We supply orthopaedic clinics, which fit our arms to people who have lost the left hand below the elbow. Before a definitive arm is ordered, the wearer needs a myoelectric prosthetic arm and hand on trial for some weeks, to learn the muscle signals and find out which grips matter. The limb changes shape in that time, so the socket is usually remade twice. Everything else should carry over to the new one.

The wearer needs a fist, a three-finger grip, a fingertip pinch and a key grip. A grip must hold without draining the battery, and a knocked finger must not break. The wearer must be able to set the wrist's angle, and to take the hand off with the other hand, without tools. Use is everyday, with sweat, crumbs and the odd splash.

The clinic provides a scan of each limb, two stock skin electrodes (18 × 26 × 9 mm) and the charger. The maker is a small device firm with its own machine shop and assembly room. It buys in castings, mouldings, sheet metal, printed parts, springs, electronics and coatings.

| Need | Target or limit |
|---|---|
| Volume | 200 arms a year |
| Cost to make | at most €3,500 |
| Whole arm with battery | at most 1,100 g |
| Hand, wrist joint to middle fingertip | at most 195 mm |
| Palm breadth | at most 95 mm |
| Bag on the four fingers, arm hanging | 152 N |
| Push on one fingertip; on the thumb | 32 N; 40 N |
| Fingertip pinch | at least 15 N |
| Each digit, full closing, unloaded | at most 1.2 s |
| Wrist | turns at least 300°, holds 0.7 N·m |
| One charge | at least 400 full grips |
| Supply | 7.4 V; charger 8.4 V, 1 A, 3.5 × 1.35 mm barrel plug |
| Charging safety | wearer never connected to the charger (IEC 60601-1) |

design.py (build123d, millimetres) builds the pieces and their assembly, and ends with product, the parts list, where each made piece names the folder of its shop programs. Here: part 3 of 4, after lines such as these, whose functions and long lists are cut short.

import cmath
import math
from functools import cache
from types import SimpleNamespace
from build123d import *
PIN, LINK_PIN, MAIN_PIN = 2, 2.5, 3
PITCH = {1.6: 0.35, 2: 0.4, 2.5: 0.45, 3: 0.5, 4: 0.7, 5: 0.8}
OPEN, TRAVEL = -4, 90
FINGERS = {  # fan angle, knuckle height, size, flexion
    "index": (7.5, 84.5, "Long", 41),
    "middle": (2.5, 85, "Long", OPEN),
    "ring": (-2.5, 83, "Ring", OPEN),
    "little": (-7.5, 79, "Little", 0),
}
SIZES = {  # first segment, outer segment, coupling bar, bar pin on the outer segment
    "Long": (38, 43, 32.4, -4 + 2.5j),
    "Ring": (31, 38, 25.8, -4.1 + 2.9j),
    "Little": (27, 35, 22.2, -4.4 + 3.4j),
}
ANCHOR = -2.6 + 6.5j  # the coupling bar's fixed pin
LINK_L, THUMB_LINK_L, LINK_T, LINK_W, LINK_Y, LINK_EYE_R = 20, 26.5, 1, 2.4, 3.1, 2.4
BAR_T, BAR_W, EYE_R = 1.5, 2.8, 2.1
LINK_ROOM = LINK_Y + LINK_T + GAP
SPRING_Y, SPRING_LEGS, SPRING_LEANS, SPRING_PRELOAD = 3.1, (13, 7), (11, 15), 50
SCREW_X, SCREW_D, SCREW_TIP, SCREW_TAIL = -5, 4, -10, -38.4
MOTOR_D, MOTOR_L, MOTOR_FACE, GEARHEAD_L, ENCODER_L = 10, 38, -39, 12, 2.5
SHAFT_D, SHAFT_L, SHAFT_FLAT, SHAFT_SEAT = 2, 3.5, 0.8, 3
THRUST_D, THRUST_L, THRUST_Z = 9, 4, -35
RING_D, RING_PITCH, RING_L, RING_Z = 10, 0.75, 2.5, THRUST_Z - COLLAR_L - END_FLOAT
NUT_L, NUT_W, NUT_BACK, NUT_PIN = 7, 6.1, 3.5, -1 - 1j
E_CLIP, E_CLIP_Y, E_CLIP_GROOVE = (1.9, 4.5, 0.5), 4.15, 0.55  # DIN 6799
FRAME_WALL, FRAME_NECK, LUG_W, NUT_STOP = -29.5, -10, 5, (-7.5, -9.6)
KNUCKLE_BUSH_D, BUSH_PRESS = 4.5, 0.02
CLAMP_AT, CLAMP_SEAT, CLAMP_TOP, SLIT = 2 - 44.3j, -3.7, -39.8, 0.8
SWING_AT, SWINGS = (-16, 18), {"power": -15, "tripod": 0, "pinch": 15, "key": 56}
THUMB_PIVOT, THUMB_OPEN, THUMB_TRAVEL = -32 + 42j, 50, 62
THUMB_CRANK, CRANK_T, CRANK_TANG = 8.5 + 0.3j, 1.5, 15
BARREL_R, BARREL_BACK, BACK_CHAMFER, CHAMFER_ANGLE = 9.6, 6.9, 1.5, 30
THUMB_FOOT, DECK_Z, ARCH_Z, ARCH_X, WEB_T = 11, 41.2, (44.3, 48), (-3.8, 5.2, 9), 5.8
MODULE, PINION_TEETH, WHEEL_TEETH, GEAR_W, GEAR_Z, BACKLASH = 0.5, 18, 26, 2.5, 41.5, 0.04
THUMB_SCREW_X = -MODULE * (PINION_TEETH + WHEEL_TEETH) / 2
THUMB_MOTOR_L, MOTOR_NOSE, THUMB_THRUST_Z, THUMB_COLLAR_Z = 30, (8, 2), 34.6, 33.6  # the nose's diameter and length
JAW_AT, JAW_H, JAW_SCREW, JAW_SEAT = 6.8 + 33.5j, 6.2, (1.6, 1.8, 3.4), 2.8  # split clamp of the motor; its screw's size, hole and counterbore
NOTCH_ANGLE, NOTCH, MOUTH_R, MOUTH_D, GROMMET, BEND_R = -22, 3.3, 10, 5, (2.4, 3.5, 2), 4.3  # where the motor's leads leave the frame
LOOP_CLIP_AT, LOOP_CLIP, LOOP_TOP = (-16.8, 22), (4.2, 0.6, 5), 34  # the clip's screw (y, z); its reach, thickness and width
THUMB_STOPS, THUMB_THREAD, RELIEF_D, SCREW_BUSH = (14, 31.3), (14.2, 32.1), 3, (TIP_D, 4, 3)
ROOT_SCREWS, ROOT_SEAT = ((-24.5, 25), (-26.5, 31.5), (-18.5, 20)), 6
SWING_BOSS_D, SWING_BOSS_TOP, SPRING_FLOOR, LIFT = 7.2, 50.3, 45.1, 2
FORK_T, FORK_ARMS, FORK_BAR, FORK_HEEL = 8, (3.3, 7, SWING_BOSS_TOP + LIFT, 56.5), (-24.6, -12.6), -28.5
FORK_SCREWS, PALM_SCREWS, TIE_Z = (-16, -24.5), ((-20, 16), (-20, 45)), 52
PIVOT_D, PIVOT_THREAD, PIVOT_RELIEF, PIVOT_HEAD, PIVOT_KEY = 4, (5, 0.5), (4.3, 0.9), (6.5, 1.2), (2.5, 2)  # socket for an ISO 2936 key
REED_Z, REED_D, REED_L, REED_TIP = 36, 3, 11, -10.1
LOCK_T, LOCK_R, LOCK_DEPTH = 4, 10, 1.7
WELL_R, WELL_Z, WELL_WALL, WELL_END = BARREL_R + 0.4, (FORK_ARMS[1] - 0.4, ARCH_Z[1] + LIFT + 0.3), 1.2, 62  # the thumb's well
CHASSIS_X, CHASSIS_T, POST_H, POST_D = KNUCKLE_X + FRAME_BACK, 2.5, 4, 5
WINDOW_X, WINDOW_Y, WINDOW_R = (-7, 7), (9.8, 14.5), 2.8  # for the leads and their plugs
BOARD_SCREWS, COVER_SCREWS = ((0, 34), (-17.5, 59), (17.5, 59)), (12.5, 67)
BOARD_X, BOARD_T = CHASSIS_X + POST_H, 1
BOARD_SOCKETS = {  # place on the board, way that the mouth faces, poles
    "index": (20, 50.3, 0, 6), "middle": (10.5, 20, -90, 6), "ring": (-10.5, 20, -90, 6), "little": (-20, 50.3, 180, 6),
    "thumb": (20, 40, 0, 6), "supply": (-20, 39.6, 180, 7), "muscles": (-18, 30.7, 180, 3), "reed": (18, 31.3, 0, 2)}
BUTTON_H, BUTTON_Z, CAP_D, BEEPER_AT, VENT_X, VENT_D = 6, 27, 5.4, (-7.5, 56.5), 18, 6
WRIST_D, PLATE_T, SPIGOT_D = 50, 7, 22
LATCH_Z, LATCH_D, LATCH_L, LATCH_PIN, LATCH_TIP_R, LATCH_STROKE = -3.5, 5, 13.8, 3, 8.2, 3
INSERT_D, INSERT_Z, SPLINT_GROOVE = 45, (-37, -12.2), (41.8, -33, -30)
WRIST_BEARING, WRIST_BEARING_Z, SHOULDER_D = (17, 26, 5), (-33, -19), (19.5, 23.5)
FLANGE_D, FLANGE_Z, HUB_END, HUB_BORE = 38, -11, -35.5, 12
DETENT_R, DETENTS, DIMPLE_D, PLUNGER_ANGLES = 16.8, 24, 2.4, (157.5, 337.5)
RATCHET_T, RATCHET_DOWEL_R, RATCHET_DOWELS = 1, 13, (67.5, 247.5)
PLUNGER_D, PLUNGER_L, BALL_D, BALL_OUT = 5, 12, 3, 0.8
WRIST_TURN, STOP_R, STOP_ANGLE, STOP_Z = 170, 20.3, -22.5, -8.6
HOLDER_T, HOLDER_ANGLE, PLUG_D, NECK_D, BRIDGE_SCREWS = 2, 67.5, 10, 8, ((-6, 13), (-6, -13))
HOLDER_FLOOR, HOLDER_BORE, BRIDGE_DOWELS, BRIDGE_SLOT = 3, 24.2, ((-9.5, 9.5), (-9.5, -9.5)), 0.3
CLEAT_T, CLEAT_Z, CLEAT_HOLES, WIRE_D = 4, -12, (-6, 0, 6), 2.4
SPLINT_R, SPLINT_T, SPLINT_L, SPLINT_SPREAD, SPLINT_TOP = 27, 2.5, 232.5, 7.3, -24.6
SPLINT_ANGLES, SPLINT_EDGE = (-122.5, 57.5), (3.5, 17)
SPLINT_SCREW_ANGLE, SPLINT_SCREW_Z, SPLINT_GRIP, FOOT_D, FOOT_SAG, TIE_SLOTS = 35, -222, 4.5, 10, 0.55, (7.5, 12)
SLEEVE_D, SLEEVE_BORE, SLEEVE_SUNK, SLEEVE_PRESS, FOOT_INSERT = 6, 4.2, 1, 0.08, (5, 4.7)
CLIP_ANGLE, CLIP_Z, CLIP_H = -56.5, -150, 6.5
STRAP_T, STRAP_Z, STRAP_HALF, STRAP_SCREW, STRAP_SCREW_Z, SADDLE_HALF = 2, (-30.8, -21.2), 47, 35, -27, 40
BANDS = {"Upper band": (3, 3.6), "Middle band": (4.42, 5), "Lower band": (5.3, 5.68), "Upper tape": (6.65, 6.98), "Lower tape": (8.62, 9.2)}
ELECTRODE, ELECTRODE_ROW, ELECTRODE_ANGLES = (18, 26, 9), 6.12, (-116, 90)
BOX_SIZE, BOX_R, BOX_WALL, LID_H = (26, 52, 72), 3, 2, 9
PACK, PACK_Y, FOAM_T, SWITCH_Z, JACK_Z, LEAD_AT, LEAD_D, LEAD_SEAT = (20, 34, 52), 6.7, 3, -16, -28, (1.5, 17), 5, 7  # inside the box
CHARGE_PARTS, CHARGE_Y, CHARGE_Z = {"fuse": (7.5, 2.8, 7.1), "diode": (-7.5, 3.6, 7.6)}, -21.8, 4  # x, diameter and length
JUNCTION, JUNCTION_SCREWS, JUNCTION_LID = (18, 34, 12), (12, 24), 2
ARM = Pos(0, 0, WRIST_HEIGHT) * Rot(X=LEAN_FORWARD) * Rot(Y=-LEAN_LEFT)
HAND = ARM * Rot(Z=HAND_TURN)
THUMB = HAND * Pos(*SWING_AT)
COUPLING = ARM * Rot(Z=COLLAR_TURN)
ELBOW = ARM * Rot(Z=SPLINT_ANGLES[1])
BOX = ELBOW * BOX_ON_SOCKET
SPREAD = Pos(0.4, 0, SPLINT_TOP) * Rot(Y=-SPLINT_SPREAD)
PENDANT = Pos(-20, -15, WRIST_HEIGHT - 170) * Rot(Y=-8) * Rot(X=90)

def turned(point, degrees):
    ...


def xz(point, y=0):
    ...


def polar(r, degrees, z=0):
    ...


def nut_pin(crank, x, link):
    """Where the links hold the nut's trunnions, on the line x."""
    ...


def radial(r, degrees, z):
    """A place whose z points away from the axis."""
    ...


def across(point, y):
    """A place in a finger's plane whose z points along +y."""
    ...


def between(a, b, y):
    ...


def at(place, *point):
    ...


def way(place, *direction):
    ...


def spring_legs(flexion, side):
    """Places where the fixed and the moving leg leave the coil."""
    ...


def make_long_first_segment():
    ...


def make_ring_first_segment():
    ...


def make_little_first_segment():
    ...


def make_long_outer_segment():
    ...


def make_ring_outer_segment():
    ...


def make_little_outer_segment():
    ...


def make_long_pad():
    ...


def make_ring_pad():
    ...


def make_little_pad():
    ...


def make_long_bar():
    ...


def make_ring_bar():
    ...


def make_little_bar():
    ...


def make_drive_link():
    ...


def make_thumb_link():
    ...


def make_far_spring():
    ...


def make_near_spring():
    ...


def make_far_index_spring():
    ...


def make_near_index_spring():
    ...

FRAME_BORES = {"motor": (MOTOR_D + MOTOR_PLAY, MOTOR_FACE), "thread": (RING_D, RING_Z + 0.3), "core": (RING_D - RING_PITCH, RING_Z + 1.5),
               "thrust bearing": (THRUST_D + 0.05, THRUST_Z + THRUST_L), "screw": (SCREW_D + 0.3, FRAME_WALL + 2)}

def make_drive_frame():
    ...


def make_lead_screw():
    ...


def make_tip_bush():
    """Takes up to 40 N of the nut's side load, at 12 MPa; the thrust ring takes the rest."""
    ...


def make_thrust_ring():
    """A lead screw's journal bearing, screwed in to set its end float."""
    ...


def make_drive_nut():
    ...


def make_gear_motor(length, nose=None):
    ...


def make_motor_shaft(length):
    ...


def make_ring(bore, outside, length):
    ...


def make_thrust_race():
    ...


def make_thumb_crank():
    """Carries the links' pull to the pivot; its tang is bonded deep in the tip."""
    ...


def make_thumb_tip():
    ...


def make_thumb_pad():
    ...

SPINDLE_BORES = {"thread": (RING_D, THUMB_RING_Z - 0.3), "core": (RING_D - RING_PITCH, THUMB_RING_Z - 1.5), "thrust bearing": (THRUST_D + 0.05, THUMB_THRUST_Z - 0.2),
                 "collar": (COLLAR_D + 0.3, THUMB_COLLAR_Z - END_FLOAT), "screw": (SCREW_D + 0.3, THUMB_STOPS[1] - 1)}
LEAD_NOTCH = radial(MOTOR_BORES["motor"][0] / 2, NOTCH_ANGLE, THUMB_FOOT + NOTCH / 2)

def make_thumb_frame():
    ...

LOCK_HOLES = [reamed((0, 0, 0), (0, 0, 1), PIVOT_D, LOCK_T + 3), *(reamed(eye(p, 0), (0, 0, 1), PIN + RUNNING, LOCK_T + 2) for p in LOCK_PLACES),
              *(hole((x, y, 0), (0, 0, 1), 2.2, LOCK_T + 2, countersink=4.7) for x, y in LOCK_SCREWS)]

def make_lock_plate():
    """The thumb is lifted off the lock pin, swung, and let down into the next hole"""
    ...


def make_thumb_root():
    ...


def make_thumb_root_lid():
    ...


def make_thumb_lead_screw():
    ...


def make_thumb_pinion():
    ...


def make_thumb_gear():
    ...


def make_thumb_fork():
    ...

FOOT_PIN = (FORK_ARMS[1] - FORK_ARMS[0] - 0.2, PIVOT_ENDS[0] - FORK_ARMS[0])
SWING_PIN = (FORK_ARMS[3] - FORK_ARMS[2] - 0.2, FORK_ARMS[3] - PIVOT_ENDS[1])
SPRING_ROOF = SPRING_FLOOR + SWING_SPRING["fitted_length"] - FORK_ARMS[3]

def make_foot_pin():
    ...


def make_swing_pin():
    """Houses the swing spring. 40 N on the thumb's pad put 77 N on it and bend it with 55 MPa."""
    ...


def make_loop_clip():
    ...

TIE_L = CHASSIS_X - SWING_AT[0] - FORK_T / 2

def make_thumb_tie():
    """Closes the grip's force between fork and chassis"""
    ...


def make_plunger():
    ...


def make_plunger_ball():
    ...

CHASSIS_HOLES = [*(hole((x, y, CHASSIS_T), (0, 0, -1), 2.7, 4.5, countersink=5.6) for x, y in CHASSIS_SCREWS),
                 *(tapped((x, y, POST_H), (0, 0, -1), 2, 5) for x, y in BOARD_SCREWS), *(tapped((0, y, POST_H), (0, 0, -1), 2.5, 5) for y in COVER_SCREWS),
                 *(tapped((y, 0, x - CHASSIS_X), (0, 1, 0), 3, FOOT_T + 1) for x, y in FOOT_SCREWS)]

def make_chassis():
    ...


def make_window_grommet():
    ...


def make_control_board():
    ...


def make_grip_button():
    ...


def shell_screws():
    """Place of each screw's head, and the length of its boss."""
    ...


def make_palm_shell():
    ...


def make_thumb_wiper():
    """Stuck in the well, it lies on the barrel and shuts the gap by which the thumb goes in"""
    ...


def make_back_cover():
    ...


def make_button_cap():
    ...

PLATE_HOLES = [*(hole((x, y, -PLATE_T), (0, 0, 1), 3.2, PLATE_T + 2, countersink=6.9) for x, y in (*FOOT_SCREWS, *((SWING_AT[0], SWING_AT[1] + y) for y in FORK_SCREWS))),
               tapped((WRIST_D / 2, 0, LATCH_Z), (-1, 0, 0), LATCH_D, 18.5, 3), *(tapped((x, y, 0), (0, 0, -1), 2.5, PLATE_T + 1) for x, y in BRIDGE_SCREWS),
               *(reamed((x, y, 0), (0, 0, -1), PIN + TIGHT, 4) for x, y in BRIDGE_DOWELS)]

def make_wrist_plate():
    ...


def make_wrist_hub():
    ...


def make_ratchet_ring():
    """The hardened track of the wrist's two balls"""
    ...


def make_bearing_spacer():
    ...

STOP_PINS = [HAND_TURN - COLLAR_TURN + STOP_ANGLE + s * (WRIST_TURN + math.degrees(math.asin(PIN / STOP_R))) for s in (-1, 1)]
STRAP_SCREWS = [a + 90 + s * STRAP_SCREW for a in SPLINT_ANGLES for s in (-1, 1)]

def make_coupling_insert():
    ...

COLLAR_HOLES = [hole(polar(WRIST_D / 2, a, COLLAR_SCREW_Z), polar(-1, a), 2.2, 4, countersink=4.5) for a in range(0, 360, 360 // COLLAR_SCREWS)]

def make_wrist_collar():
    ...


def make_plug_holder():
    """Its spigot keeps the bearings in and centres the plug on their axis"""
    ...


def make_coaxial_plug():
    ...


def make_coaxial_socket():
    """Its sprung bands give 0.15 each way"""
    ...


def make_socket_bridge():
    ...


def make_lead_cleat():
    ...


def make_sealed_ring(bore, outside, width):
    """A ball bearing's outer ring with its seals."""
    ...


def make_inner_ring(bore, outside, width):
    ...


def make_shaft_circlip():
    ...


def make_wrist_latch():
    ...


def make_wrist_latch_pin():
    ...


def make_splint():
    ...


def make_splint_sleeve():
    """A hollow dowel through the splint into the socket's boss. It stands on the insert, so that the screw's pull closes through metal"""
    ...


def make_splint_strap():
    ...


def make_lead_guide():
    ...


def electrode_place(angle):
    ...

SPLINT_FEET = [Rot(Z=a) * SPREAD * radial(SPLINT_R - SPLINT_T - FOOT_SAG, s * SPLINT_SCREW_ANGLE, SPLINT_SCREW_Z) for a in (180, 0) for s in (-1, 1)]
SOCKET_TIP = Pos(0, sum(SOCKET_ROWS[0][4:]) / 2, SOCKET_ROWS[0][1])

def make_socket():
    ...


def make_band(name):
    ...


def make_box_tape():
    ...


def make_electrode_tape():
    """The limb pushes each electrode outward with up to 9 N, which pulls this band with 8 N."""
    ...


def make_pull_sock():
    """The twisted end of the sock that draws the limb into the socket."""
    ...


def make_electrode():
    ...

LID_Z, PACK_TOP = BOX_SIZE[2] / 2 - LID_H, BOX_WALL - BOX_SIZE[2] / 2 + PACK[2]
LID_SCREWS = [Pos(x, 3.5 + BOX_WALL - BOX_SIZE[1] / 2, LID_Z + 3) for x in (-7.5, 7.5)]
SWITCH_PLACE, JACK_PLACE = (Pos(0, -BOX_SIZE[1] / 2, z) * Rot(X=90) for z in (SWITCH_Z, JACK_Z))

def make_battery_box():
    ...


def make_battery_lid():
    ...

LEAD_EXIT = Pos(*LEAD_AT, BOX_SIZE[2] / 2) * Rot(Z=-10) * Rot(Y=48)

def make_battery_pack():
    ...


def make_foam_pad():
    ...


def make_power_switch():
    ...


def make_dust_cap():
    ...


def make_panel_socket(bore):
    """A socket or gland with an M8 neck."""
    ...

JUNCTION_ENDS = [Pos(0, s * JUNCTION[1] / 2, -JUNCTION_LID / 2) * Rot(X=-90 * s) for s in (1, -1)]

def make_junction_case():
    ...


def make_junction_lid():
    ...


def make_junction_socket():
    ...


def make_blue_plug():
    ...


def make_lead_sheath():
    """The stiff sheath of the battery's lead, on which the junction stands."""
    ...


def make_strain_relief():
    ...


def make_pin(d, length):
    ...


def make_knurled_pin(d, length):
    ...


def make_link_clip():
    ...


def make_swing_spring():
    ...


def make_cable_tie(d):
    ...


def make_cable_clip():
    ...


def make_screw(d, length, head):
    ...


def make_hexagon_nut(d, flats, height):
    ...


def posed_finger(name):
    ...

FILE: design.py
def posed_thumb():
    crank = THUMB_PIVOT + turned(THUMB_CRANK, THUMB_OPEN)
    pin = nut_pin(crank, THUMB_SCREW_X + NUT_PIN.real, THUMB_LINK_L)
    return SimpleNamespace(
        name="thumb", n=5, on="thumb root", place=THUMB, crank=crank, pin=pin, screw=THUMB * Pos(THUMB_SCREW_X, 0) * Rot(Z=180 / WHEEL_TEETH),
        thrust=THUMB * Pos(THUMB_SCREW_X, 0, THUMB_THRUST_Z), nut=THUMB * Pos(xz(pin - NUT_PIN)),
        tip=THUMB * Pos(xz(THUMB_PIVOT)) * Rot(Y=-THUMB_OPEN))


def copies(piece, count):
    return [f"{piece}-{k + 1}" for k in range(count)]


def pair(piece, digit):
    return [f"{piece}-{2 * digit.n - 1}", f"{piece}-{2 * digit.n}"]


def put(names, place=None, direction=(0, 0, 1), travel=25):
    step = {"put": [names] if isinstance(names, str) else names}
    return step if place is None else {**step, "from": way(place, *direction), "travel": travel}


def put_each(piece, places, travel=15):
    return [put(name, place, travel=travel) for name, place in zip(copies(piece, len(places)), places)]


def group(name, steps, place, direction, travel):
    return [{"group": name, "steps": steps}, put("@" + name, place, direction, travel)]


def joint(name, on, moves, place, axis=(0, 0, 1), kind="hinge", **more):
    return {"name": name, "type": kind, "on": on, "moves": moves, "at": at(place), "axis": way(place, *axis), **more}


def cable(d, finish, *runs):
    """Runs are (body, place, point, ...); the cable leaves and ends along its first and last legs."""
    stops = [(body, Vector(at(place, *p))) for body, place, *points in runs for p in points]
    legs = [(b - a).normalized() for (_, a), (_, b) in zip(stops, stops[1:])]
    ways = [legs[0], *((a + b).normalized() for a, b in zip(legs, legs[1:])), legs[-1]]
    if len(stops) > 3:
        ways[1], ways[-2] = ways[0], ways[-1]
    return {"d": d, "finish": finish, "through": [[body, list(p), list(w)] for (body, p), w in zip(stops, ways)]}


def twin(d, beside, *runs):
    """A red and a black lead side by side."""
    return [cable(d, finish, *((body, place * Pos(Vector(beside) * side * d), *points) for body, place, *points in runs))
            for finish, side in (("red rubber", 0.5), ("black rubber", -0.5))]


def motor_leads(apart, *runs):
    """The winding's two wires, and the encoder's four twisted into one lead."""
    moved = lambda by: [(body, place * Pos(Vector(apart) * by), *points) for body, place, *points in runs]
    return [*twin(0.8, (0, 1, 0), *moved(-0.6)), cable(1.4, "grey rubber", *moved(0.45))]


def into_board(socket):
    y, z, mouth, _ = BOARD_SOCKETS[socket]
    return [(BOARD_X + BOARD_T + 0.9, y + turned(r, mouth).real, z + turned(r, mouth).imag) for r in (1, 0)]


def made(material, finish, *names, **more):
    return {name: {"folder": name.lower().replace(" ", "_"), "material": material, "finish": finish, **more} for name in names}


def bought(what, material, finish, **grams):
    return {name.replace("_", " "): {"bought": what, "material": material, "finish": finish, "grams": g} for name, g in grams.items()}


def thread(male, d, z0, z1, pitch=None, x=0):
    return [{"male": male, "d": d, "pitch": pitch or PITCH[d], "from": [x, 0, z0], "to": [x, 0, z1]}]


if __name__ == "__main__":
    fingers, thumb = [posed_finger(name) for name in FINGERS], posed_thumb()
    index, middle, ring, little = fingers
    digits = [*fingers, thumb]
    each = lambda piece, places: [place * piece for place in places]
    X, Y, Z, BACK_X, BACK_Y, BACK_Z = (1, 0, 0), (0, 1, 0), (0, 0, 1), (-1, 0, 0), (0, -1, 0), (0, 0, -1)
    heads = lambda place, holes: [place * Plane(h["at"], z_dir=-Vector(h["along"])).location for h in holes if "countersink" in h]

    chassis, board = (HAND * Plane.YZ.offset(x).location for x in (CHASSIS_X, BOARD_X))
    motors = [*(f.screw * Pos(0, 0, MOTOR_FACE) for f in fingers), THUMB * Pos(0, 0, DECK_Z)]
    links = [d.place * between(d.pin, d.crank, y) for d in digits for y in (-LINK_Y - LINK_T, LINK_Y)]
    wrist_bearings = [ARM * Pos(0, 0, z) for z in WRIST_BEARING_Z]
    plungers = [COUPLING * Pos(polar(DETENT_R, a, INSERT_Z[1])) for a in PLUNGER_ANGLES]
    thrust_rings = [*(f.screw * Pos(0, 0, RING_Z) * Rot(X=180) for f in fingers), thumb.thrust * Pos(0, 0, THRUST_L)]
    link_clips = [d.place * across(d.pin, y) for d in digits for y in (-E_CLIP_Y - E_CLIP[2], E_CLIP_Y)]
    dowels = [*(HAND * Pos(polar(RATCHET_DOWEL_R, a, FLANGE_Z - RATCHET_T)) for a in RATCHET_DOWELS), *(HAND * Pos(x, y, -2.2) for x, y in BRIDGE_DOWELS)]
    holder = COUPLING * Rot(Z=HOLDER_ANGLE) * Pos(0, 0, INSERT_Z[0] - HOLDER_T)
    latch = HAND * radial(WRIST_D / 2, 0, LATCH_Z) * Rot(Z=30)
    bridge_screws = [HAND * Pos(x, y, HOLDER_T) for x, y in BRIDGE_SCREWS]

    (*frame_screws, tie_screw), plate_screws, collar_screws = heads(chassis, CHASSIS_HOLES), heads(HAND, PLATE_HOLES), heads(COUPLING, COLLAR_HOLES)
    board_screws = [board * Pos(x, y, BOARD_T) for x, y in BOARD_SCREWS]
    cover_screws, palm_screws = ([HAND * place for place, _ in shell_screws()[k:k + 2]] for k in (0, 2))
    root_screws = [THUMB * across(complex(x, z), ROOT_SEAT) for x, z in ROOT_SCREWS]
    lock_plate = THUMB * Pos(0, 0, FORK_ARMS[1])
    foot_pin, swing_pin, notch = THUMB * Pos(0, 0, FORK_ARMS[0]) * Rot(X=180), THUMB * Pos(0, 0, FORK_ARMS[3]), THUMB * LEAD_NOTCH
    loop_clip, wiper = THUMB * Pos(FORK_T / 2, *LOOP_CLIP_AT) * Rot(Y=90) * Rot(Z=-90), THUMB * Rot(Z=90 - SWINGS["key"]) * Pos(WELL_R, 0)
    lock_screws = heads(lock_plate * Pos(0, 0, 0.11), LOCK_HOLES)
    splints, straps = [ARM * Rot(Z=a) * SPREAD for a in SPLINT_ANGLES], [ARM * Rot(Z=a + 90) for a in SPLINT_ANGLES]
    *strap_screws, guide = [ARM * radial(INSERT_D / 2 + STRAP_T + 2, a, STRAP_SCREW_Z) for a in STRAP_SCREWS]
    feet = [ELBOW * place for place in SPLINT_FEET]
    splint_screws = [place * Pos(0, 0, SPLINT_GRIP) for place in feet]
    clip = splints[1] * radial(SPLINT_R, CLIP_ANGLE, CLIP_Z) * Rot(Z=90)
    electrodes = [ELBOW * electrode_place(a) for a in ELECTRODE_ANGLES]
    lid_screws, switch, jack = [BOX * place for place in LID_SCREWS], BOX * SWITCH_PLACE, BOX * JACK_PLACE
    fuse, diode = (BOX * Pos(x, CHARGE_Y, CHARGE_Z - length / 2) for x, _, length in CHARGE_PARTS.values())
    box_inside = BOX_SIZE[0] / 2 - BOX_WALL
    junction_screws = [PENDANT * Pos(0, 0, JUNCTION[2] / 2) * place for place in GridLocations(*JUNCTION_SCREWS, 2, 2).local_locations]
    outlet, inlet = (PENDANT * place for place in JUNCTION_ENDS)

    assembly = Compound(children=[
        ELBOW * make_socket(),  # Socket-1
        ELBOW * SOCKET_TIP * make_pull_sock(),  # Pull sock-1
        ELBOW * make_band("Upper band"),  # Upper band-1
        ELBOW * make_band("Middle band"),  # Middle band-1
        ELBOW * make_band("Lower band"),  # Lower band-1
        ELBOW * make_band("Upper tape"),  # Upper tape-1
        ELBOW * make_band("Lower tape"),  # Lower tape-1
        ELBOW * make_box_tape(),  # Box tape-1
        *each(make_electrode(), electrodes),  # Electrode
        ELBOW * make_electrode_tape(),  # Electrode tape-1
        *each(make_splint(), splints),  # Splint
        *each(make_splint_strap(), straps),  # Splint strap
        guide * make_lead_guide(),  # Lead guide-1
        *each(make_ring(4, FOOT_INSERT[0], -FOOT_INSERT[1]), [place * Pos(0, 0, -SLEEVE_SUNK) for place in feet]),  # Threaded insert
        *each(make_splint_sleeve(), feet),  # Splint sleeve
        *each(make_screw(4, 10, "button"), splint_screws),  # Splint screw
        clip * make_cable_clip(),  # Cable clip-1
        *each(make_screw(2.5, 8, "button"), strap_screws),  # Strap screw
        guide * Pos(0, 0, 4) * make_screw(2.5, 12, "button"),  # Guide screw-1
        BOX * make_battery_box(),  # Battery box-1
        BOX * make_battery_lid(),  # Battery lid-1
        *each(make_screw(2.2, 9.5, "pan"), lid_screws),  # Lid screw
        BOX * Pos(PACK[0] / 2 - box_inside, PACK_Y, PACK_TOP) * make_battery_pack(),  # Battery pack-1
        BOX * Pos(box_inside, PACK_Y, PACK_TOP - PACK[2] / 2) * make_foam_pad(),  # Foam pad-1
        switch * make_power_switch(),  # Power switch-1
        jack * make_panel_socket(3.9),  # Charging socket-1
        jack * Pos(0, 0, -BOX_WALL - 2) * make_hexagon_nut(8, 10, 2),  # Charging socket nut-1
        jack * Pos(0, 0, 1.5) * make_dust_cap(),  # Dust cap-1
        fuse * make_pin(*CHARGE_PARTS["fuse"][1:]),  # Charging fuse-1
        diode * make_pin(*CHARGE_PARTS["diode"][1:]),  # Charging diode-1
        PENDANT * make_junction_case(),  # Junction case-1
        PENDANT * make_junction_lid(),  # Junction lid-1
        *each(make_screw(2.2, 6.5, "pan"), junction_screws),  # Junction screw
        outlet * make_junction_socket(),  # Junction socket-1
        outlet * Pos(0, 0, 7) * make_blue_plug(),  # Blue plug-1
        inlet * make_strain_relief(),  # Strain relief-1
        Location() * make_lead_sheath(),  # Lead sheath-1
        BOX * LEAD_EXIT * Pos(0, 0, -LEAD_SEAT - 2.5) * Rot(Z=-90) * make_cable_tie(LEAD_D - 0.08),  # Sheath tie-1
        COUPLING * make_coupling_insert(),  # Coupling insert-1
        COUPLING * make_wrist_collar(),  # Wrist collar-1
        *each(make_screw(2, 6, "sunk"), collar_screws),  # Collar screw
        *each(make_sealed_ring(*WRIST_BEARING), wrist_bearings),  # Wrist bearing outer
        *each(make_inner_ring(*WRIST_BEARING), wrist_bearings),  # Wrist bearing inner
        wrist_bearings[0] * Pos(0, 0, WRIST_BEARING[2]) * make_bearing_spacer(),  # Bearing spacer-1
        ARM * Pos(0, 0, WRIST_BEARING_Z[0] - 1) * make_shaft_circlip(),  # Shaft circlip-1
        HAND * make_wrist_hub(),  # Wrist hub-1
        HAND * Pos(0, 0, FLANGE_Z - RATCHET_T) * make_ratchet_ring(),  # Ratchet ring-1
        *each(make_pin(PIN, 4), dowels),  # Dowel
        *each(make_pin(PIN, 12), [*(COUPLING * Pos(polar(STOP_R, a, -PLATE_T - 12.4)) for a in STOP_PINS), HAND * radial(STOP_R - 10.7, STOP_ANGLE, STOP_Z)]),  # Stop pin
        *each(make_plunger(), plungers),  # Plunger
        *each(make_plunger_ball(), plungers),  # Plunger ball
        holder * make_plug_holder(),  # Plug holder-1
        holder * Pos(DETENT_R, 0) * Rot(X=180) * make_screw(3, 8, "button"),  # Holder screw-1
        holder * make_lead_cleat(),  # Lead cleat-1
        holder * Pos(-DETENT_R, 0, -CLEAT_T) * Rot(X=180) * make_screw(3, 12, "button"),  # Cleat screw-1
        *each(make_cable_tie(WIRE_D), [holder * Pos(0, y, CLEAT_Z) for y in CLEAT_HOLES]),  # Lead tie
        holder * make_coaxial_plug(),  # Coaxial plug-1
        HAND * make_coaxial_socket(),  # Coaxial socket-1
        HAND * make_socket_bridge(),  # Socket bridge-1
        HAND * Pos(0, 0, HOLDER_T) * make_hexagon_nut(NECK_D, 10, 2),  # Coaxial socket nut-1
        *each(make_screw(2.5, 6, "button"), bridge_screws),  # Bridge screw
        HAND * make_wrist_plate(),  # Wrist plate-1
        latch * make_wrist_latch(),  # Wrist latch-1
        latch * make_wrist_latch_pin(),  # Wrist latch pin-1
        *each(make_screw(3, 12, "sunk"), plate_screws),  # Plate screw
        chassis * make_chassis(),  # Chassis-1
        *each(make_window_grommet(), [chassis * Pos(x, 0) for x in WINDOW_X]),  # Window grommet
        *each(make_screw(2.5, 6, "sunk"), frame_screws),  # Frame screw
        HAND * radial(CHASSIS_X - TIE_L, 0, TIE_Z) * make_thumb_tie(),  # Thumb tie-1
        tie_screw * make_screw(2.5, 8, "sunk"),  # Tie screw-1
        board * make_control_board(),  # Control board-1
        board * Pos(0, BUTTON_Z, BOARD_T) * make_grip_button(),  # Grip button-1
        *each(make_screw(2, 4, "pan"), board_screws),  # Board screw
        HAND * make_palm_shell(),  # Palm shell-1
        wiper * make_thumb_wiper(),  # Thumb wiper-1
        HAND * make_back_cover(),  # Back cover-1
        board * Pos(0, BUTTON_Z, BOARD_T + BUTTON_H) * make_button_cap(),  # Button cap-1
        HAND * Pos(VENT_X, *BEEPER_AT) * Rot(Y=-90) * make_ring(0, VENT_D, 0.3),  # Vent membrane-1
        *each(make_screw(2.5, 8, "sunk"), cover_screws),  # Cover screw
        *each(make_screw(2.5, 8, "sunk"), palm_screws),  # Palm screw
        *each(make_drive_frame(), [f.place for f in fingers]),  # Drive frame
        *each(make_gear_motor(MOTOR_L), motors[:4]),  # Finger motor
        *each(make_motor_shaft(SHAFT_L), motors[:4]),  # Finger motor shaft
        *each(make_screw(2, 8, "cap"), [f.place * across(CLAMP_AT, CLAMP_SEAT) * Rot(X=180) for f in fingers]),  # Motor clamp screw
        *each(make_lead_screw(), [f.screw for f in fingers]),  # Lead screw
        *each(make_tip_bush(), [f.screw * Pos(0, 0, NUT_STOP[1]) for f in fingers]),  # Tip bush
        *each(make_thrust_ring(), thrust_rings),  # Thrust ring
        *each(make_thrust_race(), [d.thrust for d in digits]),  # Thrust bearing race
        *each(make_ring(SCREW_D, THRUST_D - 0.2, 1.2), [d.thrust for d in digits]),  # Thrust bearing washer
        *each(make_drive_nut(), [d.nut for d in digits]),  # Drive nut
        *each(make_drive_link(), links[:8]),  # Drive link
        *each(make_thumb_link(), links[8:]),  # Thumb link
        *each(make_link_clip(), link_clips),  # Link clip
        *each(make_knurled_pin(LINK_PIN, 16), [f.place * across(f.crank, -8) for f in fingers]),  # Drive pin
        THUMB * across(thumb.crank, -6) * make_pin(LINK_PIN, 12),  # Thumb drive pin-1
        *each(make_ring(MAIN_PIN + 0.04, KNUCKLE_BUSH_D + BUSH_PRESS, LUG_W), [f.place * across(0j, -LUG_W / 2) for f in fingers]),  # Knuckle bush
        *each(make_ring(MAIN_PIN + 0.04, KNUCKLE_BUSH_D + BUSH_PRESS, 4), [THUMB * across(THUMB_PIVOT, y) for y in (-4.2, 0.2)]),  # Pivot bush
        *each(make_knurled_pin(MAIN_PIN, 16), [*(f.place * across(0j, -8) for f in fingers), thumb.tip * across(0j, -8)]),  # Knuckle pin
        *each(make_pin(PIN, 5), [f.place * across(ANCHOR, -2.5) for f in fingers]),  # Anchor pin
        *each(make_knurled_pin(LINK_PIN, 14), [f.place * across(f.joint, -7) for f in fingers]),  # Joint pin
        *each(make_knurled_pin(PIN, 8), [f.place * across(f.bar_pin, -4) for f in fingers]),  # Bar pin
        index.place * Pos(0, SPRING_Y) * make_far_index_spring(),  # Far index spring-1
        index.place * Pos(0, -SPRING_Y) * make_near_index_spring(),  # Near index spring-1
        *each(make_far_spring(), [f.place * Pos(0, SPRING_Y) for f in fingers[1:]]),  # Far spring
        *each(make_near_spring(), [f.place * Pos(0, -SPRING_Y) for f in fingers[1:]]),  # Near spring
        *each(make_long_first_segment(), [index.first, middle.first]),  # Long first segment
        *each(make_long_outer_segment(), [index.outer, middle.outer]),  # Long outer segment
        *each(make_long_pad(), [index.outer, middle.outer]),  # Long pad
        *each(make_long_bar(), [f.place * between(ANCHOR, f.bar_pin, -BAR_T / 2) for f in (index, middle)]),  # Long bar
        ring.first * make_ring_first_segment(),  # Ring first segment-1
        ring.outer * make_ring_outer_segment(),  # Ring outer segment-1
        ring.outer * make_ring_pad(),  # Ring pad-1
        ring.place * between(ANCHOR, ring.bar_pin, -BAR_T / 2) * make_ring_bar(),  # Ring bar-1
        little.first * make_little_first_segment(),  # Little first segment-1
        little.outer * make_little_outer_segment(),  # Little outer segment-1
        little.outer * make_little_pad(),  # Little pad-1
        little.place * between(ANCHOR, little.bar_pin, -BAR_T / 2) * make_little_bar(),  # Little bar-1
        THUMB * make_thumb_fork(),  # Thumb fork-1
        foot_pin * make_foot_pin(),  # Foot pin-1
        swing_pin * make_swing_pin(),  # Swing pin-1
        THUMB * Pos(0, 0, SPRING_FLOOR) * make_swing_spring(),  # Swing spring-1
        notch * make_ring(*GROMMET),  # Lead grommet-1
        loop_clip * make_loop_clip(),  # Loop clip-1
        loop_clip * Pos(0, 0, 2 * LOOP_CLIP[1]) * make_screw(2, 5, "pan"),  # Loop clip screw-1
        lock_plate * Pos(0, -LOCK_R, LOCK_DEPTH - 5) * make_pin(PIN, 5),  # Lock pin-1
        THUMB * across(REED_Z * 1j, REED_TIP - REED_L) * make_pin(REED_D, REED_L),  # Reed switch-1
        THUMB * radial(BARREL_R - 1.2, -90, REED_Z) * make_pin(3, 1),  # Magnet-1
        THUMB * make_thumb_root(),  # Thumb root-1
        THUMB * make_thumb_frame(),  # Thumb frame-1
        THUMB * Pos(THUMB_SCREW_X, 0, THUMB_FOOT) * make_ring(SCREW_BUSH[0], SCREW_BUSH[1] + BUSH_PRESS, SCREW_BUSH[2]),  # Screw bush-1
        lock_plate * make_lock_plate(),  # Lock plate-1
        *each(make_screw(2, 8, "sunk"), lock_screws),  # Lock plate screw
        THUMB * make_thumb_root_lid(),  # Thumb root lid-1
        *each(make_screw(2.2, 13, "pan"), root_screws),  # Root screw
        motors[4] * make_gear_motor(THUMB_MOTOR_L, MOTOR_NOSE),  # Thumb motor-1
        motors[4] * make_motor_shaft(GEAR_Z + GEAR_W - DECK_Z),  # Thumb motor shaft-1
        THUMB * across(JAW_AT, JAW_SEAT) * make_screw(JAW_SCREW[0], 6, "cap"),  # Thumb clamp screw-1
        THUMB * Pos(0, 0, GEAR_Z) * make_thumb_pinion(),  # Thumb pinion-1
        thumb.screw * Pos(0, 0, GEAR_Z) * make_thumb_gear(),  # Thumb gear-1
        thumb.screw * make_thumb_lead_screw(),  # Thumb lead screw-1
        thumb.tip * make_thumb_tip(),  # Thumb tip-1
        *each(make_thumb_crank(), [thumb.tip * Pos(0, y) * Rot(X=90) for y in (-LINK_ROOM, LINK_ROOM + CRANK_T)]),  # Thumb crank
        thumb.tip * make_thumb_pad(),  # Thumb pad-1
    ])

    BLACK, ANODISED = "#232324 plastic", "black anodised"
    sized = lambda piece: [f"{size} {piece}" for size in SIZES]
    pieces = {
        **made("PA12", BLACK, "Palm shell", *sized("first segment"), *sized("outer segment"), "Thumb root", "Thumb root lid", "Thumb tip",
               "Splint", "Lead guide", "Lead cleat", "Battery box", "Battery lid", "Junction case", "Junction lid"),
        **made("PA12", "#989ea5 plastic", "Back cover"),
        **made("PA12", "#f1f0ec plastic", "Socket"),
        **made("FR4", "green", "Control board"),
        **made("rubber NBR", "black rubber", *sized("pad"), "Thumb pad"),
        **made("aluminium 7075-T6", ANODISED, "Wrist hub"),
        **made("aluminium 7075-T6", ANODISED, "Thumb fork", threads=[*thread(False, PIVOT_THREAD[0], *FORK_ARMS[:2], PIVOT_THREAD[1]), *thread(False, PIVOT_THREAD[0], *FORK_ARMS[2:], PIVOT_THREAD[1])]),
        **made("aluminium 7075-T6", ANODISED, "Drive frame", threads=thread(False, RING_D, MOTOR_FACE, FRAME_BORES["thread"][1], RING_PITCH, SCREW_X)),
        **made("aluminium 7075-T6", ANODISED, "Thumb frame", threads=thread(False, RING_D, SPINDLE_BORES["thread"][1], DECK_Z, RING_PITCH, THUMB_SCREW_X)),
        **made("aluminium 6061-T6", "aluminium", "Bearing spacer"),
        **made("phosphor bronze", "bronze", "Thrust ring", threads=thread(True, RING_D, 0, RING_L, RING_PITCH)),
        **made("stainless steel 420", "stainless steel", "Ratchet ring"),
        **made("stainless steel 304", "blackened steel", "Lock plate", "Thumb crank"),
        **made("spring steel", "spring steel", "Swing spring"),
        **made("aluminium 7075-T6", "aluminium", "Chassis"),
        **made("aluminium 6061-T6", ANODISED, "Wrist plate", "Wrist collar", "Coupling insert", "Plug holder"),
        **made("aluminium 5052-H32", "aluminium", "Splint strap", "Socket bridge"),
        **made("stainless spring steel 301", "stainless steel", "Drive link"),  # full-hard strip
        **made("stainless steel 304", "stainless steel", "Thumb link"),
        **made("phosphor bronze", "blackened bronze", *sized("bar")),
        **made("alloy steel 42CrMo4", "blackened steel", "Lead screw", threads=thread(True, SCREW_D, FRAME_WALL, SCREW_TIP)),
        **made("alloy steel 42CrMo4", "blackened steel", "Thumb lead screw", threads=thread(True, SCREW_D, *THUMB_THREAD)),
        **made("brass C360", "blackened brass", "Drive nut", threads=thread(False, SCREW_D, -NUT_L / 2, NUT_L / 2)),
        **made("brass C360", "brass", "Thumb gear"),
        **made("phosphor bronze", "bronze", "Tip bush"),
        **made("phosphor bronze", "bronze", "Foot pin", threads=thread(True, PIVOT_THREAD[0], -FOOT_PIN[0], -PIVOT_RELIEF[1], PIVOT_THREAD[1])),
        **made("phosphor bronze", "bronze", "Swing pin", threads=thread(True, PIVOT_THREAD[0], -SWING_PIN[0], -PIVOT_RELIEF[1], PIVOT_THREAD[1])),
        **made("stainless steel 303", "stainless steel", "Thumb pinion", "Splint sleeve"),
        **made("spring steel", "spring steel", "Far spring", "Near spring", "Far index spring", "Near index spring", flexible=True),
        **bought("coreless planetary gear motor 10 x 38, 7.4 V, 20:1, 1100 rpm, 30 mN m at 0.6 A, 92 mN m at 1.8 A, gearhead 120 mN m briefly, two-channel Hall encoder", "steel", "steel", Finger_motor=17.5, Finger_motor_shaft=0.2),
        **bought("coreless planetary gear motor 10 x 30, 7.4 V, 20:1, 1300 rpm, 15 mN m at 0.35 A, 48 mN m at 1.1 A, 8 mm pilot, two-channel Hall encoder with side leads", "steel", "steel", Thumb_motor=13.5, Thumb_motor_shaft=0.2),
        **bought("thrust ball bearing F4-9M, 4 x 9 x 4", "bearing steel", "steel", Thrust_bearing_race=0.7, Thrust_bearing_washer=0.45),
        **bought("wrapped plain bush ISO 3547 3 x 4.5 x 5, steel lined with PTFE", "steel", "steel", Knuckle_bush=0.3),
        **bought("wrapped plain bush ISO 3547 3 x 4.5 x 4, steel lined with PTFE", "steel", "steel", Pivot_bush=0.25),
        **bought("sintered bronze bush ISO 2795 2 x 4 x 3, oiled", "sintered bronze", "bronze", Screw_bush=0.19),
        **bought("hexagon standoff M2.5 x 21, male and female, 4 across flats", "stainless steel 303", "stainless steel", Thumb_tie=2.2),
        **bought("hardened stainless hinge pin 3 x 16, knurled at one end", "stainless steel 420", "blackened steel", Knuckle_pin=0.88),
        **bought("hardened stainless hinge pin 2.5 x 14, knurled at one end", "stainless steel 420", "blackened steel", Joint_pin=0.53),
        **bought("hardened stainless hinge pin 2 x 8, knurled at one end", "stainless steel 420", "stainless steel", Bar_pin=0.2),
        **bought("hardened steel hinge pin 2.5 x 16, knurled at one end, blackened and oiled", "bearing steel 100Cr6", "blackened steel", Drive_pin=0.6),
        **bought("hardened steel dowel pin ISO 8734 2.5 x 12, blackened and oiled", "bearing steel 100Cr6", "blackened steel", Thumb_drive_pin=0.45),
        **bought("hardened stainless dowel pin ISO 8734 2 x 12", "stainless steel 420", "stainless steel", Stop_pin=0.29),
        **bought("hardened stainless dowel pin ISO 8734 2 x 5", "stainless steel 420", "stainless steel", Anchor_pin=0.12),
        **bought("hardened stainless dowel pin 2 x 5, with a lead-in", "stainless steel 420", "stainless steel", Lock_pin=0.12),
        **bought("hardened stainless dowel pin 2 x 4", "stainless steel 420", "stainless steel", Dowel=0.1),
        **bought("ball plunger M5 x 12, slot, steel, with locking patch and reinforced spring, 19 to 30 N", "steel", "blackened steel", Plunger=1.4, Plunger_ball=0.11),
        **bought("coaxial wrist plug and socket, slip ring with 4 sprung bands, 12 V 8 A", "PBT and plated brass", "brass", Coaxial_plug=5, Coaxial_socket=5),
        **bought("panel nut M8 x 0.75, 10 across flats", "brass", "nickel", Coaxial_socket_nut=0.6),
        **bought("shaft circlip DIN 471 17 x 1, groove 16.2 x 1.1", "spring steel", "blackened spring steel", Shaft_circlip=0.83),
        **bought("sealed board push-button, 6 high, 12 V 50 mA", "PA6", "black plastic", Grip_button=0.3),
        **bought("sealing cap for a 3.5 mm button", "silicone", "#989ea5 rubber", Button_cap=0.05),
        **bought("self-adhesive splash-proof acoustic vent 6 mm, coated polyester mesh", "fabric", "black plastic", Vent_membrane=0.01),
        **bought("reed switch sensor 3 x 11, normally open, 10 W", "PBT", "black plastic", Reed_switch=0.2),
        **bought("myoelectric skin electrode, sensor with amplifier, 18 x 26 x 9, 90 to 450 Hz", "ABS", "#3a3a3c plastic", Electrode=4.5),
        **bought("lithium battery pack 2S 103450, 7.4 V, 2 Ah, 8 A, with protection board, balancer, fuse, thermistor and keyed plug", "cells in shrink film", "#2a5db0 plastic", Battery_pack=72),
        **bought("self-adhesive foam pad 26 x 40 x 3", "foam", "black foam", Foam_pad=0.3),
        **bought("cable tie 2.5 mm, trimmed", "PA6", "black plastic", Lead_tie=0.06),
        **bought("cable tie 2.5 mm, drawn tight on the sheath", "PA6", "black plastic", Sheath_tie=0.08),
        **bought("self-adhesive cable clip for 3 mm", "PA6", "#d8d8d8 plastic", Cable_clip=0.4),
        **bought("nylon P-clip for 2.4 mm cable, 5 wide, 2.2 hole", "PA6", "black plastic", Loop_clip=0.06),
        **bought("rectangular rocker switch 15 x 13, cut-out 13.5 x 11.5, 2-pole change-over, break before make, 10 A at 12 V", "PA6", "black plastic", Power_switch=4),
        **bought("axial fuse 2.8 x 7.1, 1.5 A, 32 V", "ceramic", "green plastic", Charging_fuse=0.2),
        **bought("Schottky diode SB240, DO-15, 2 A, 40 V", "epoxy", "black plastic", Charging_diode=0.3),
        **bought("silicone dust cap with a 4 mm stem", "silicone", "black rubber", Dust_cap=0.15),
        **bought("short charging jack for a 3.5 mm barrel plug, 12 V 1 A, with nut", "brass", "nickel", Charging_socket=1, Charging_socket_nut=0.6),
        **bought("push-pull socket 7 mm, 2 poles, 12 V 8 A", "brass", "nickel", Junction_socket=2.5),
        **bought("push-pull plug 5 mm, 2 poles, 12 V 8 A", "PA6", "#1f74d0 plastic", Blue_plug=3),
        **bought("strain relief bush for 5 mm cable, 7 mm hole", "PVC", "#6b6b69 plastic", Strain_relief=1),
        **bought("nylon cable sheath 5 x 0.8", "PA6", "#3c3c3c plastic", Lead_sheath=1.4),
        **bought("silicone grommet sleeve 3.5 x 0.5, cut to length and slit", "silicone", "black rubber", Lead_grommet=0.01),
        **bought("self-adhesive rubber strip 12 x 0.5, cut to length", "rubber NBR", "black rubber", Thumb_wiper=0.3),
        **bought("self-adhesive edge grommet strip 4 x 0.4, cut to length", "PVC", "black plastic", Window_grommet=0.05),
        **bought("stockinette pull sock", "fabric", "white fabric", Pull_sock=3),
        **bought("cloth adhesive tape 19 mm, grey", "fabric", "#77787e plastic", Upper_band=1.3, Middle_band=1.5, Lower_band=1.5),
        **bought("cloth adhesive tape 19 mm, black", "fabric", "#2b2b2b plastic", Upper_tape=1.3, Lower_tape=1.7, Box_tape=5),
        **bought("polyester adhesive tape 15 mm, clear, five turns", "PET", "clear", Electrode_tape=1.5),
        **{name: {"bought": what, "finish": "stainless steel"} for name, what in {
            "Splint screw": "ISO7380 M4x10", "Strap screw": "ISO7380 M2.5x8", "Guide screw": "ISO7380 M2.5x12", "Holder screw": "ISO7380 M3x8",
            "Collar screw": "ISO10642 M2x6", "Plate screw": "ISO10642 M3x12", "Frame screw": "ISO10642 M2.5x6", "Cover screw": "ISO10642 M2.5x8",
            "Board screw": "ISO7045 M2x4", "Loop clip screw": "ISO7045 M2x5", "Junction screw": "TAPPING 2.2x6.5", "Cleat screw": "ISO7380 M3x12", "Bridge screw": "ISO7380 M2.5x6",
            "Tie screw": "ISO10642 M2.5x8", "Lock plate screw": "ISO10642 M2x8", "Wrist bearing outer": "BEARING 6803", "Wrist bearing inner": "BEARING 6803"}.items()},
        **{name: {"bought": what, "finish": "blackened steel"} for name, what in {
            "Root screw": "TAPPING 2.2x13", "Palm screw": "ISO10642 M2.5x8", "Lid screw": "TAPPING 2.2x9.5",
            "Motor clamp screw": "ISO4762 M2x8", "Thumb clamp screw": "ISO4762 M1.6x6", "Link clip": "DIN6799 1.9"}.items()},
        "Threaded insert": {"bought": "INSERT M4x4.7"},
        "Magnet": {"bought": "MAGNET 3x1"},
        **bought("miniature index plunger M5, hardened 3 mm pin, stroke 3, spring 3 to 8 N, slim black knob", "steel", "black plastic", Wrist_latch=1.7, Wrist_latch_pin=1),
    }
    for name, threads in {"Plunger": thread(True, PLUNGER_D, -PLUNGER_L, 0), "Wrist latch": thread(True, LATCH_D, -LATCH_L, 0), "Coaxial plug": thread(True, PLUG_D, 0, 7.2, 0.75),
                          "Thumb tie": thread(True, 2.5, -6, 0) + thread(False, 2.5, TIE_L - 7, TIE_L),
                          "Coaxial socket": thread(True, NECK_D, 0, 4.4, 0.75), "Coaxial socket nut": thread(False, NECK_D, 0, 2, 0.75),
                          "Charging socket": thread(True, 8, -12, 0, 0.75), "Charging socket nut": thread(False, 8, 0, 2, 0.75)}.items():
        pieces[name]["threads"] = threads
    for name in ("Shaft circlip", "Link clip", "Lead sheath"):
        pieces[name]["flexible"] = True

    tapes = [f"{name}-1" for name in (*BANDS, "Electrode tape")]

    bodies = {
        "forearm": ["Socket-1"],
        "palm": ["Wrist hub-1", *copies("Wrist bearing inner", 2), "Shaft circlip-1", "Stop pin-3", "Wrist plate-1", "Wrist latch-1",
                 "Ratchet ring-1", *copies("Dowel", 4), "Thumb tie-1", "Tie screw-1", "Button cap-1", "Vent membrane-1", *copies("Thrust ring", 4),
                 "Coaxial socket-1", "Coaxial socket nut-1", "Socket bridge-1", *copies("Bridge screw", 2),
                 *copies("Plate screw", 4), "Chassis-1", *copies("Window grommet", 2),
                 *copies("Frame screw", 8), "Control board-1", "Grip button-1", *copies("Board screw", 3),
                 "Palm shell-1", "Back cover-1", *copies("Cover screw", 2), *copies("Palm screw", 2), *copies("Drive frame", 4), *copies("Finger motor", 4),
                 *copies("Motor clamp screw", 4), *copies("Thrust bearing race", 4), *copies("Knuckle bush", 4), *copies("Anchor pin", 4),
                 *copies("Tip bush", 4), "Thumb wiper-1", "Thumb fork-1", "Foot pin-1", "Swing pin-1", "Loop clip-1", "Loop clip screw-1", "Lock pin-1", "Swing spring-1", "Reed switch-1"],
        "thumb root": ["Thumb root-1", "Thumb root lid-1", *copies("Root screw", 3), "Magnet-1", "Thumb frame-1", "Thumb motor-1", "Thrust bearing race-5",
                       "Thrust ring-5", "Screw bush-1", *copies("Pivot bush", 2), "Lock plate-1", *copies("Lock plate screw", 3), "Thumb clamp screw-1", "Lead grommet-1"],
        "thumb pinion": ["Thumb motor shaft-1", "Thumb pinion-1"],
        "thumb screw": ["Thumb lead screw-1", "Thumb gear-1", "Thrust bearing washer-5"],
        "thumb tip": ["Thumb tip-1", "Thumb pad-1", "Knuckle pin-5", *copies("Thumb crank", 2), "Thumb drive pin-1"],
        "latch pin": ["Wrist latch pin-1"],
        **{f"ball {n}": [f"Plunger ball-{n}"] for n in (1, 2)},
    }
    # Machine screws, thrust rings, the thumb's pivot pins and panel nuts go in with thread-locking compound; screws, gears, pins and detents are greased.
    joins = [
        *([tape, "Socket-1", "glue"] for tape in (*tapes, "Box tape-1")), ["Box tape-1", "Battery box-1", "glue"],
        *(["Electrode tape-1", name, "glue"] for name in copies("Electrode", 2)),  # the band presses their arms onto the socket's ledges
        ["Foam pad-1", "Battery box-1", "glue"], ["Cable clip-1", "Splint-2", "glue"],
        ["Battery box-1", "Socket-1", "glue"],  # adhesive tape that peels off for a refit
        ["Pull sock-1", "Socket-1", "press"],  # cloth bunched in the socket's tip
        *([name, "Socket-1", "press"] for name in copies("Threaded insert", 4)),  # knurled and melted in
        *([name, f"Splint-{k // 2 + 1}", "press"] for k, name in enumerate(copies("Splint sleeve", 4))),
        ["Charging fuse-1", "Battery box-1", "press"], ["Charging diode-1", "Battery box-1", "press"], ["Dust cap-1", "Charging socket-1", "press"],
        ["Power switch-1", "Battery box-1", "press"], ["Blue plug-1", "Junction socket-1", "press"],  # each has its own latches
        ["Junction socket-1", "Junction case-1", "glue"], ["Strain relief-1", "Junction case-1", "glue"],
        ["Lead sheath-1", "Battery lid-1", "press"], ["Sheath tie-1", "Lead sheath-1", "clamp"], ["Lead sheath-1", "Strain relief-1", "glue"],
        *([name, "Coupling insert-1", "press"] for name in (*copies("Wrist bearing outer", 2), *copies("Stop pin", 2))),
        *([name, "Wrist hub-1", "press"] for name in (*copies("Wrist bearing inner", 2), "Stop pin-3")),
        ["Ratchet ring-1", "Wrist hub-1", "glue"], *([f"Dowel-{n}", "Wrist hub-1" if n < 3 else "Wrist plate-1", "press"] for n in (1, 2, 3, 4)),
        ["Grip button-1", "Control board-1", "solder"], ["Button cap-1", "Back cover-1", "press"], ["Vent membrane-1", "Back cover-1", "glue"],
        *([name, "Chassis-1", "glue"] for name in copies("Window grommet", 2)),
        *([ring, frame, "glue"] for ring, frame in zip(copies("Thrust ring", 5), (*copies("Drive frame", 4), "Thumb frame-1"))),
        ["Thumb wiper-1", "Palm shell-1", "glue"], ["Lock pin-1", "Thumb fork-1", "press"], ["Reed switch-1", "Thumb fork-1", "glue"], ["Magnet-1", "Thumb root-1", "glue"],
        *([name, "Thumb frame-1", "press"] for name in ("Lead grommet-1", "Screw bush-1", *copies("Pivot bush", 2))),
        ["Thumb motor-1", "Thumb frame-1", "clamp"], ["Thumb gear-1", "Thumb lead screw-1", "press"],  # the pinion slides on its shaft's flat, between deck and arch
        ["Knuckle pin-5", "Thumb tip-1", "press"], *([name, "Thumb tip-1", "glue"] for name in ("Thumb pad-1", *copies("Thumb crank", 2))),
        *(["Thumb drive pin-1", name, "press"] for name in copies("Thumb crank", 2)),
    ]
    joints = [
        joint("wrist", "forearm", "palm", HAND * Pos(0, 0, WRIST_BEARING_Z[1]), range=[-WRIST_TURN, WRIST_TURN], holds_by=["Plunger ball-1", "Ratchet ring-1"]),
        joint("latch", "palm", "latch pin", latch, Z, "slide", range=[0, LATCH_STROKE], holds_by=["Wrist latch pin-1", "Wrist latch-1"]),
        joint("thumb swing", "palm", "thumb root", lock_plate, Z, "turn-slide", range={"slide": [0, LIFT], "turn": [-SWINGS["key"], -SWINGS["power"]]},
              after={"thumb swing.slide": LIFT}, holds_by=["Lock pin-1", "Lock plate-1"]),
        joint("thumb", "thumb root", "thumb tip", thumb.tip, Y, range=[0, THUMB_TRAVEL]),
        joint("thumb motor", "thumb root", "thumb pinion", motors[4]),
        *(joint(f"ball {n}", "forearm", f"ball {n}", place, BACK_Z, "slide", range=[0, BALL_OUT]) for n, place in enumerate(plungers, 1)),
    ]
    springs = [{"copy": "Swing spring-1", "from": ["palm", at(swing_pin, 0, 0, SPRING_ROOF)], "to": ["thumb root", at(THUMB, 0, 0, SPRING_FLOOR)]}]
    loops, couples, finger_steps = [], [], []
    hang_links = lambda d, links: [*(put(link, d.place, side) for link, side in zip(links, (BACK_Y, Y))), put(pair("Link clip", d), d.place, BACK_X, 40)]

    for f in fingers:
        n, name, first, outer, bar, pad = f.n, f.name, f.own("first segment"), f.own("outer segment"), f.own("bar"), f.own("pad")
        coils = {f"{side} index spring-1" if f is index else f"{side} spring-{n - 1}": s for side, s in (("Far", 1), ("Near", -1))}
        bodies["palm"] += coils
        bodies |= {f"{name} first": [first, f"Knuckle pin-{n}", f"Joint pin-{n}", f"Drive pin-{n}"], f"{name} outer": [outer, pad, f"Bar pin-{n}"], f"{name} bar": [bar],
                   f"{name} screw": [f"Lead screw-{n}", f"Finger motor shaft-{n}", f"Thrust bearing washer-{n}"]}
        joins += [*([f"{pin} pin-{n}", first, "press"] for pin in ("Knuckle", "Joint", "Drive")), [f"Bar pin-{n}", outer, "press"], [pad, outer, "glue"],
                  *([f"{piece}-{n}", f"Drive frame-{n}", "press"] for piece in ("Anchor pin", "Knuckle bush", "Tip bush")), [f"Finger motor-{n}", f"Drive frame-{n}", "clamp"]]
        joints += [joint(name, "palm", f"{name} first", f.first, BACK_Y, range=[OPEN - f.flexion, OPEN + TRAVEL - f.flexion]),
                   joint(f"{name} curl", f"{name} first", f"{name} outer", f.outer, BACK_Y),
                   joint(f"{name} bar", "palm", f"{name} bar", f.place * Pos(xz(ANCHOR)), BACK_Y)]
        loops += [{"between": [f"{name} bar", f"{name} outer"], "at": at(f.place, *xz(f.bar_pin)), "axis": way(f.place, *Y)}]
        for spring, s in coils.items():
            fixed, moving = (f.place * Pos(0, s * SPRING_Y) * leg for leg in spring_legs(f.flexion, s))
            springs += [{"copy": spring, "from": ["palm", at(fixed, 0, 0, -SPRING_LEGS[0])], "to": [f"{name} first", at(moving, 0, 0, SPRING_LEGS[1])]}]
        finger_steps += group(f"{name} finger", [
            put(f"Drive frame-{n}"), put(f"Knuckle bush-{n}", f.place, Y), put(f"Tip bush-{n}", f.place, BACK_Z, 45), put(f"Drive nut-{n}", f.place, BACK_X),
            *group(f"{name} spindle", [put(f"Lead screw-{n}"), put([f"Thrust bearing washer-{n}", f"Thrust bearing race-{n}"], f.place, Z, 30)], f.place, BACK_Z, 45),
            put(f"Thrust ring-{n}", f.place, BACK_Z), put([f"Finger motor-{n}", f"Finger motor shaft-{n}"], f.place, BACK_Z), put(f"Motor clamp screw-{n}", f.place, BACK_Y),
            put(bar, f.first), put(f"Anchor pin-{n}", f.place, Y), *hang_links(f, pair("Drive link", f)),
            *group(f"{name} segment", [put(first), *({"put": [spring], "path": [way(f.first, 0, -4.7 * s, 0), way(f.first, 0, 0, -25)]} for spring, s in coils.items())],
                   f.first, Z, 55),
            put([f"Knuckle pin-{n}", f"Drive pin-{n}"], f.place, Y), put(outer, f.first), put([f"Joint pin-{n}", f"Bar pin-{n}"], f.place, Y),
            put(pad, f.outer, BACK_X)], HAND, BACK_X, 110)

    for d in digits:
        screw, lever, *sides = ("Thumb lead screw-1", "thumb tip", *copies("Thumb link", 2)) if d is thumb else (f"Lead screw-{d.n}", f"{d.name} first", *pair("Drive link", d))
        bodies[f"{d.name} nut"] = [f"Drive nut-{d.n}", *pair("Link clip", d)]
        joints += [joint(f"{d.name} screw", d.on, f"{d.name} screw", d.thrust), joint(f"{d.name} nut", d.on, f"{d.name} nut", d.place * Pos(xz(d.pin - NUT_PIN.real)), Z, "slide")]
        # The springs keep a finger's trunnions at the ends of the links' slots, where they act as hinges
        for link, side, s in zip(sides, ("near", "far"), (-1, 1)):
            body, y = f"{d.name} {side} link", s * (LINK_Y + LINK_T / 2)
            bodies[body] = [link]
            joints += [joint(body, f"{d.name} nut", body, d.place * Pos(xz(d.pin, y)), BACK_Y)]
            loops += [{"between": [body, lever], "at": at(d.place, *xz(d.crank, y)), "axis": way(d.place, *Y)}]
        couples += [{"follows": f"{d.name} screw", "drive": f"{d.name} nut", "ratio": -360 / PITCH[SCREW_D], "between": [screw, f"Drive nut-{d.n}"]}]
    couples += [{"follows": "thumb motor", "drive": "thumb screw", "ratio": -WHEEL_TEETH / PINION_TEETH, "between": ["Thumb pinion-1", "Thumb gear-1"]}]

    thumb_steps = [
        put("Thumb fork-1"), put("Lock pin-1", THUMB, BACK_Z),
        {"group": "thumb", "steps": [
            put("Thumb frame-1"), put("Screw bush-1", THUMB, BACK_Z), put("Pivot bush-1", THUMB, BACK_Y), put("Pivot bush-2", THUMB, Y), put("Drive nut-5", THUMB, Y),
            put("Thumb lead screw-1", THUMB, Z, 40), put(["Thrust bearing washer-5", "Thrust bearing race-5"], THUMB), put("Thrust ring-5", THUMB),
            put("Thumb pinion-1", THUMB, Y), put(["Thumb motor-1", "Thumb motor shaft-1"], THUMB, BACK_Z, 40), put("Thumb clamp screw-1", THUMB, Y), put("Thumb gear-1", THUMB),
            put("Lead grommet-1", THUMB, BACK_Z), put("Lock plate-1", THUMB, BACK_Z), *put_each("Lock plate screw", lock_screws), *hang_links(thumb, copies("Thumb link", 2)),
            *group("tip", [put("Thumb tip-1"), put(copies("Thumb crank", 2), thumb.tip, BACK_Z, 30), put("Thumb pad-1", thumb.tip, X)], thumb.tip, Z, 25),
            put(["Knuckle pin-5", "Thumb drive pin-1"], THUMB, Y),
            put("Thumb root-1", THUMB, BACK_Y), put("Magnet-1", THUMB, BACK_Y), put("Thumb root lid-1", THUMB, Y), *put_each("Root screw", root_screws, 20)]},
        {"put": ["@thumb"], "path": [way(THUMB, 0, 0, (LOCK_DEPTH + LIFT) / 2), way(THUMB, -30, 0, 0)]},
        put("Swing spring-1", THUMB), put("Swing pin-1", swing_pin), put("Foot pin-1", foot_pin),
        put("Loop clip-1", loop_clip), put("Loop clip screw-1", loop_clip), put("Reed switch-1", THUMB, BACK_Y)]
    hand_steps = [
        put("Wrist plate-1"), put(["Dowel-3", "Dowel-4"], HAND), put("Socket bridge-1", HAND), *put_each("Bridge screw", bridge_screws),
        put("Coaxial socket-1", HAND, BACK_Z, 40), put("Coaxial socket nut-1", HAND),
        *group("thumb in its fork", thumb_steps, HAND, Z, 20), put(["Plate screw-3", "Plate screw-4"], HAND, BACK_Z),
        {"put": ["Palm shell-1"], "path": [way(HAND, *move) for move in ((-15, 0, 0), (-9, 0, 7), (-10, 0, 9.5), (-10, 0, 9), (-45, 0, 0))]},
        *put_each("Palm screw", palm_screws), put("Thumb wiper-1", wiper, BACK_Y), put("Thumb tie-1", HAND, X),
        {"group": "finger block", "steps": [put("Chassis-1"), put(copies("Window grommet", 2), chassis), *finger_steps, *put_each("Frame screw", frame_screws)]},
        {"put": ["@finger block"], "path": [way(HAND, 1.5, 0, 0.7), way(HAND, 110, 0, 0)]},
        put(["Plate screw-1", "Plate screw-2"], HAND, BACK_Z), put("Tie screw-1", HAND, X),
        *group("board", [put("Control board-1"), put("Grip button-1", board)], board, Z, 20), *put_each("Board screw", board_screws),
        *group("cover", [put("Back cover-1"), put("Button cap-1", HAND, X), put("Vent membrane-1", HAND, BACK_X, 40)], HAND, X, 45), *put_each("Cover screw", cover_screws)]
    bearing = lambda n: put([f"Wrist bearing outer-{n}", f"Wrist bearing inner-{n}"], ARM, BACK_Z, 30)
    # The hub is pressed into the upper bearing while a sleeve backs its inner ring. The lower bearing follows under a ram that bears on both rings,
    # with hub and insert on a stepped anvil, so no pressing force passes through the balls.
    wrist_steps = [
        put("Coupling insert-1"), bearing(2),
        put(copies("Stop pin", 2), ARM), *(put([f"Plunger-{n}", f"Plunger ball-{n}"], ARM) for n in (1, 2)),
        *group("hub", [put("Wrist hub-1"), put("Stop pin-3", HAND * Rot(Z=STOP_ANGLE), X), put(copies("Dowel", 2), ARM, BACK_Z, 30), put("Ratchet ring-1", ARM, BACK_Z, 30)], ARM, Z, 35),
        put("Bearing spacer-1", ARM, BACK_Z), bearing(1), put("Shaft circlip-1", ARM, BACK_Z),
        *group("plug", [put("Plug holder-1"), put("Coaxial plug-1", ARM, BACK_Z, 30)], ARM, BACK_Z, 30),
        put("Lead cleat-1", ARM, BACK_Z), put(["Holder screw-1", "Cleat screw-1"], ARM, BACK_Z), {"put": copies("Lead tie", 3), "in_place": "tied"},
        put("Wrist collar-1", ARM), *put_each("Collar screw", collar_screws), *(put(name, place, X) for name, place in zip(copies("Splint strap", 2), straps))]
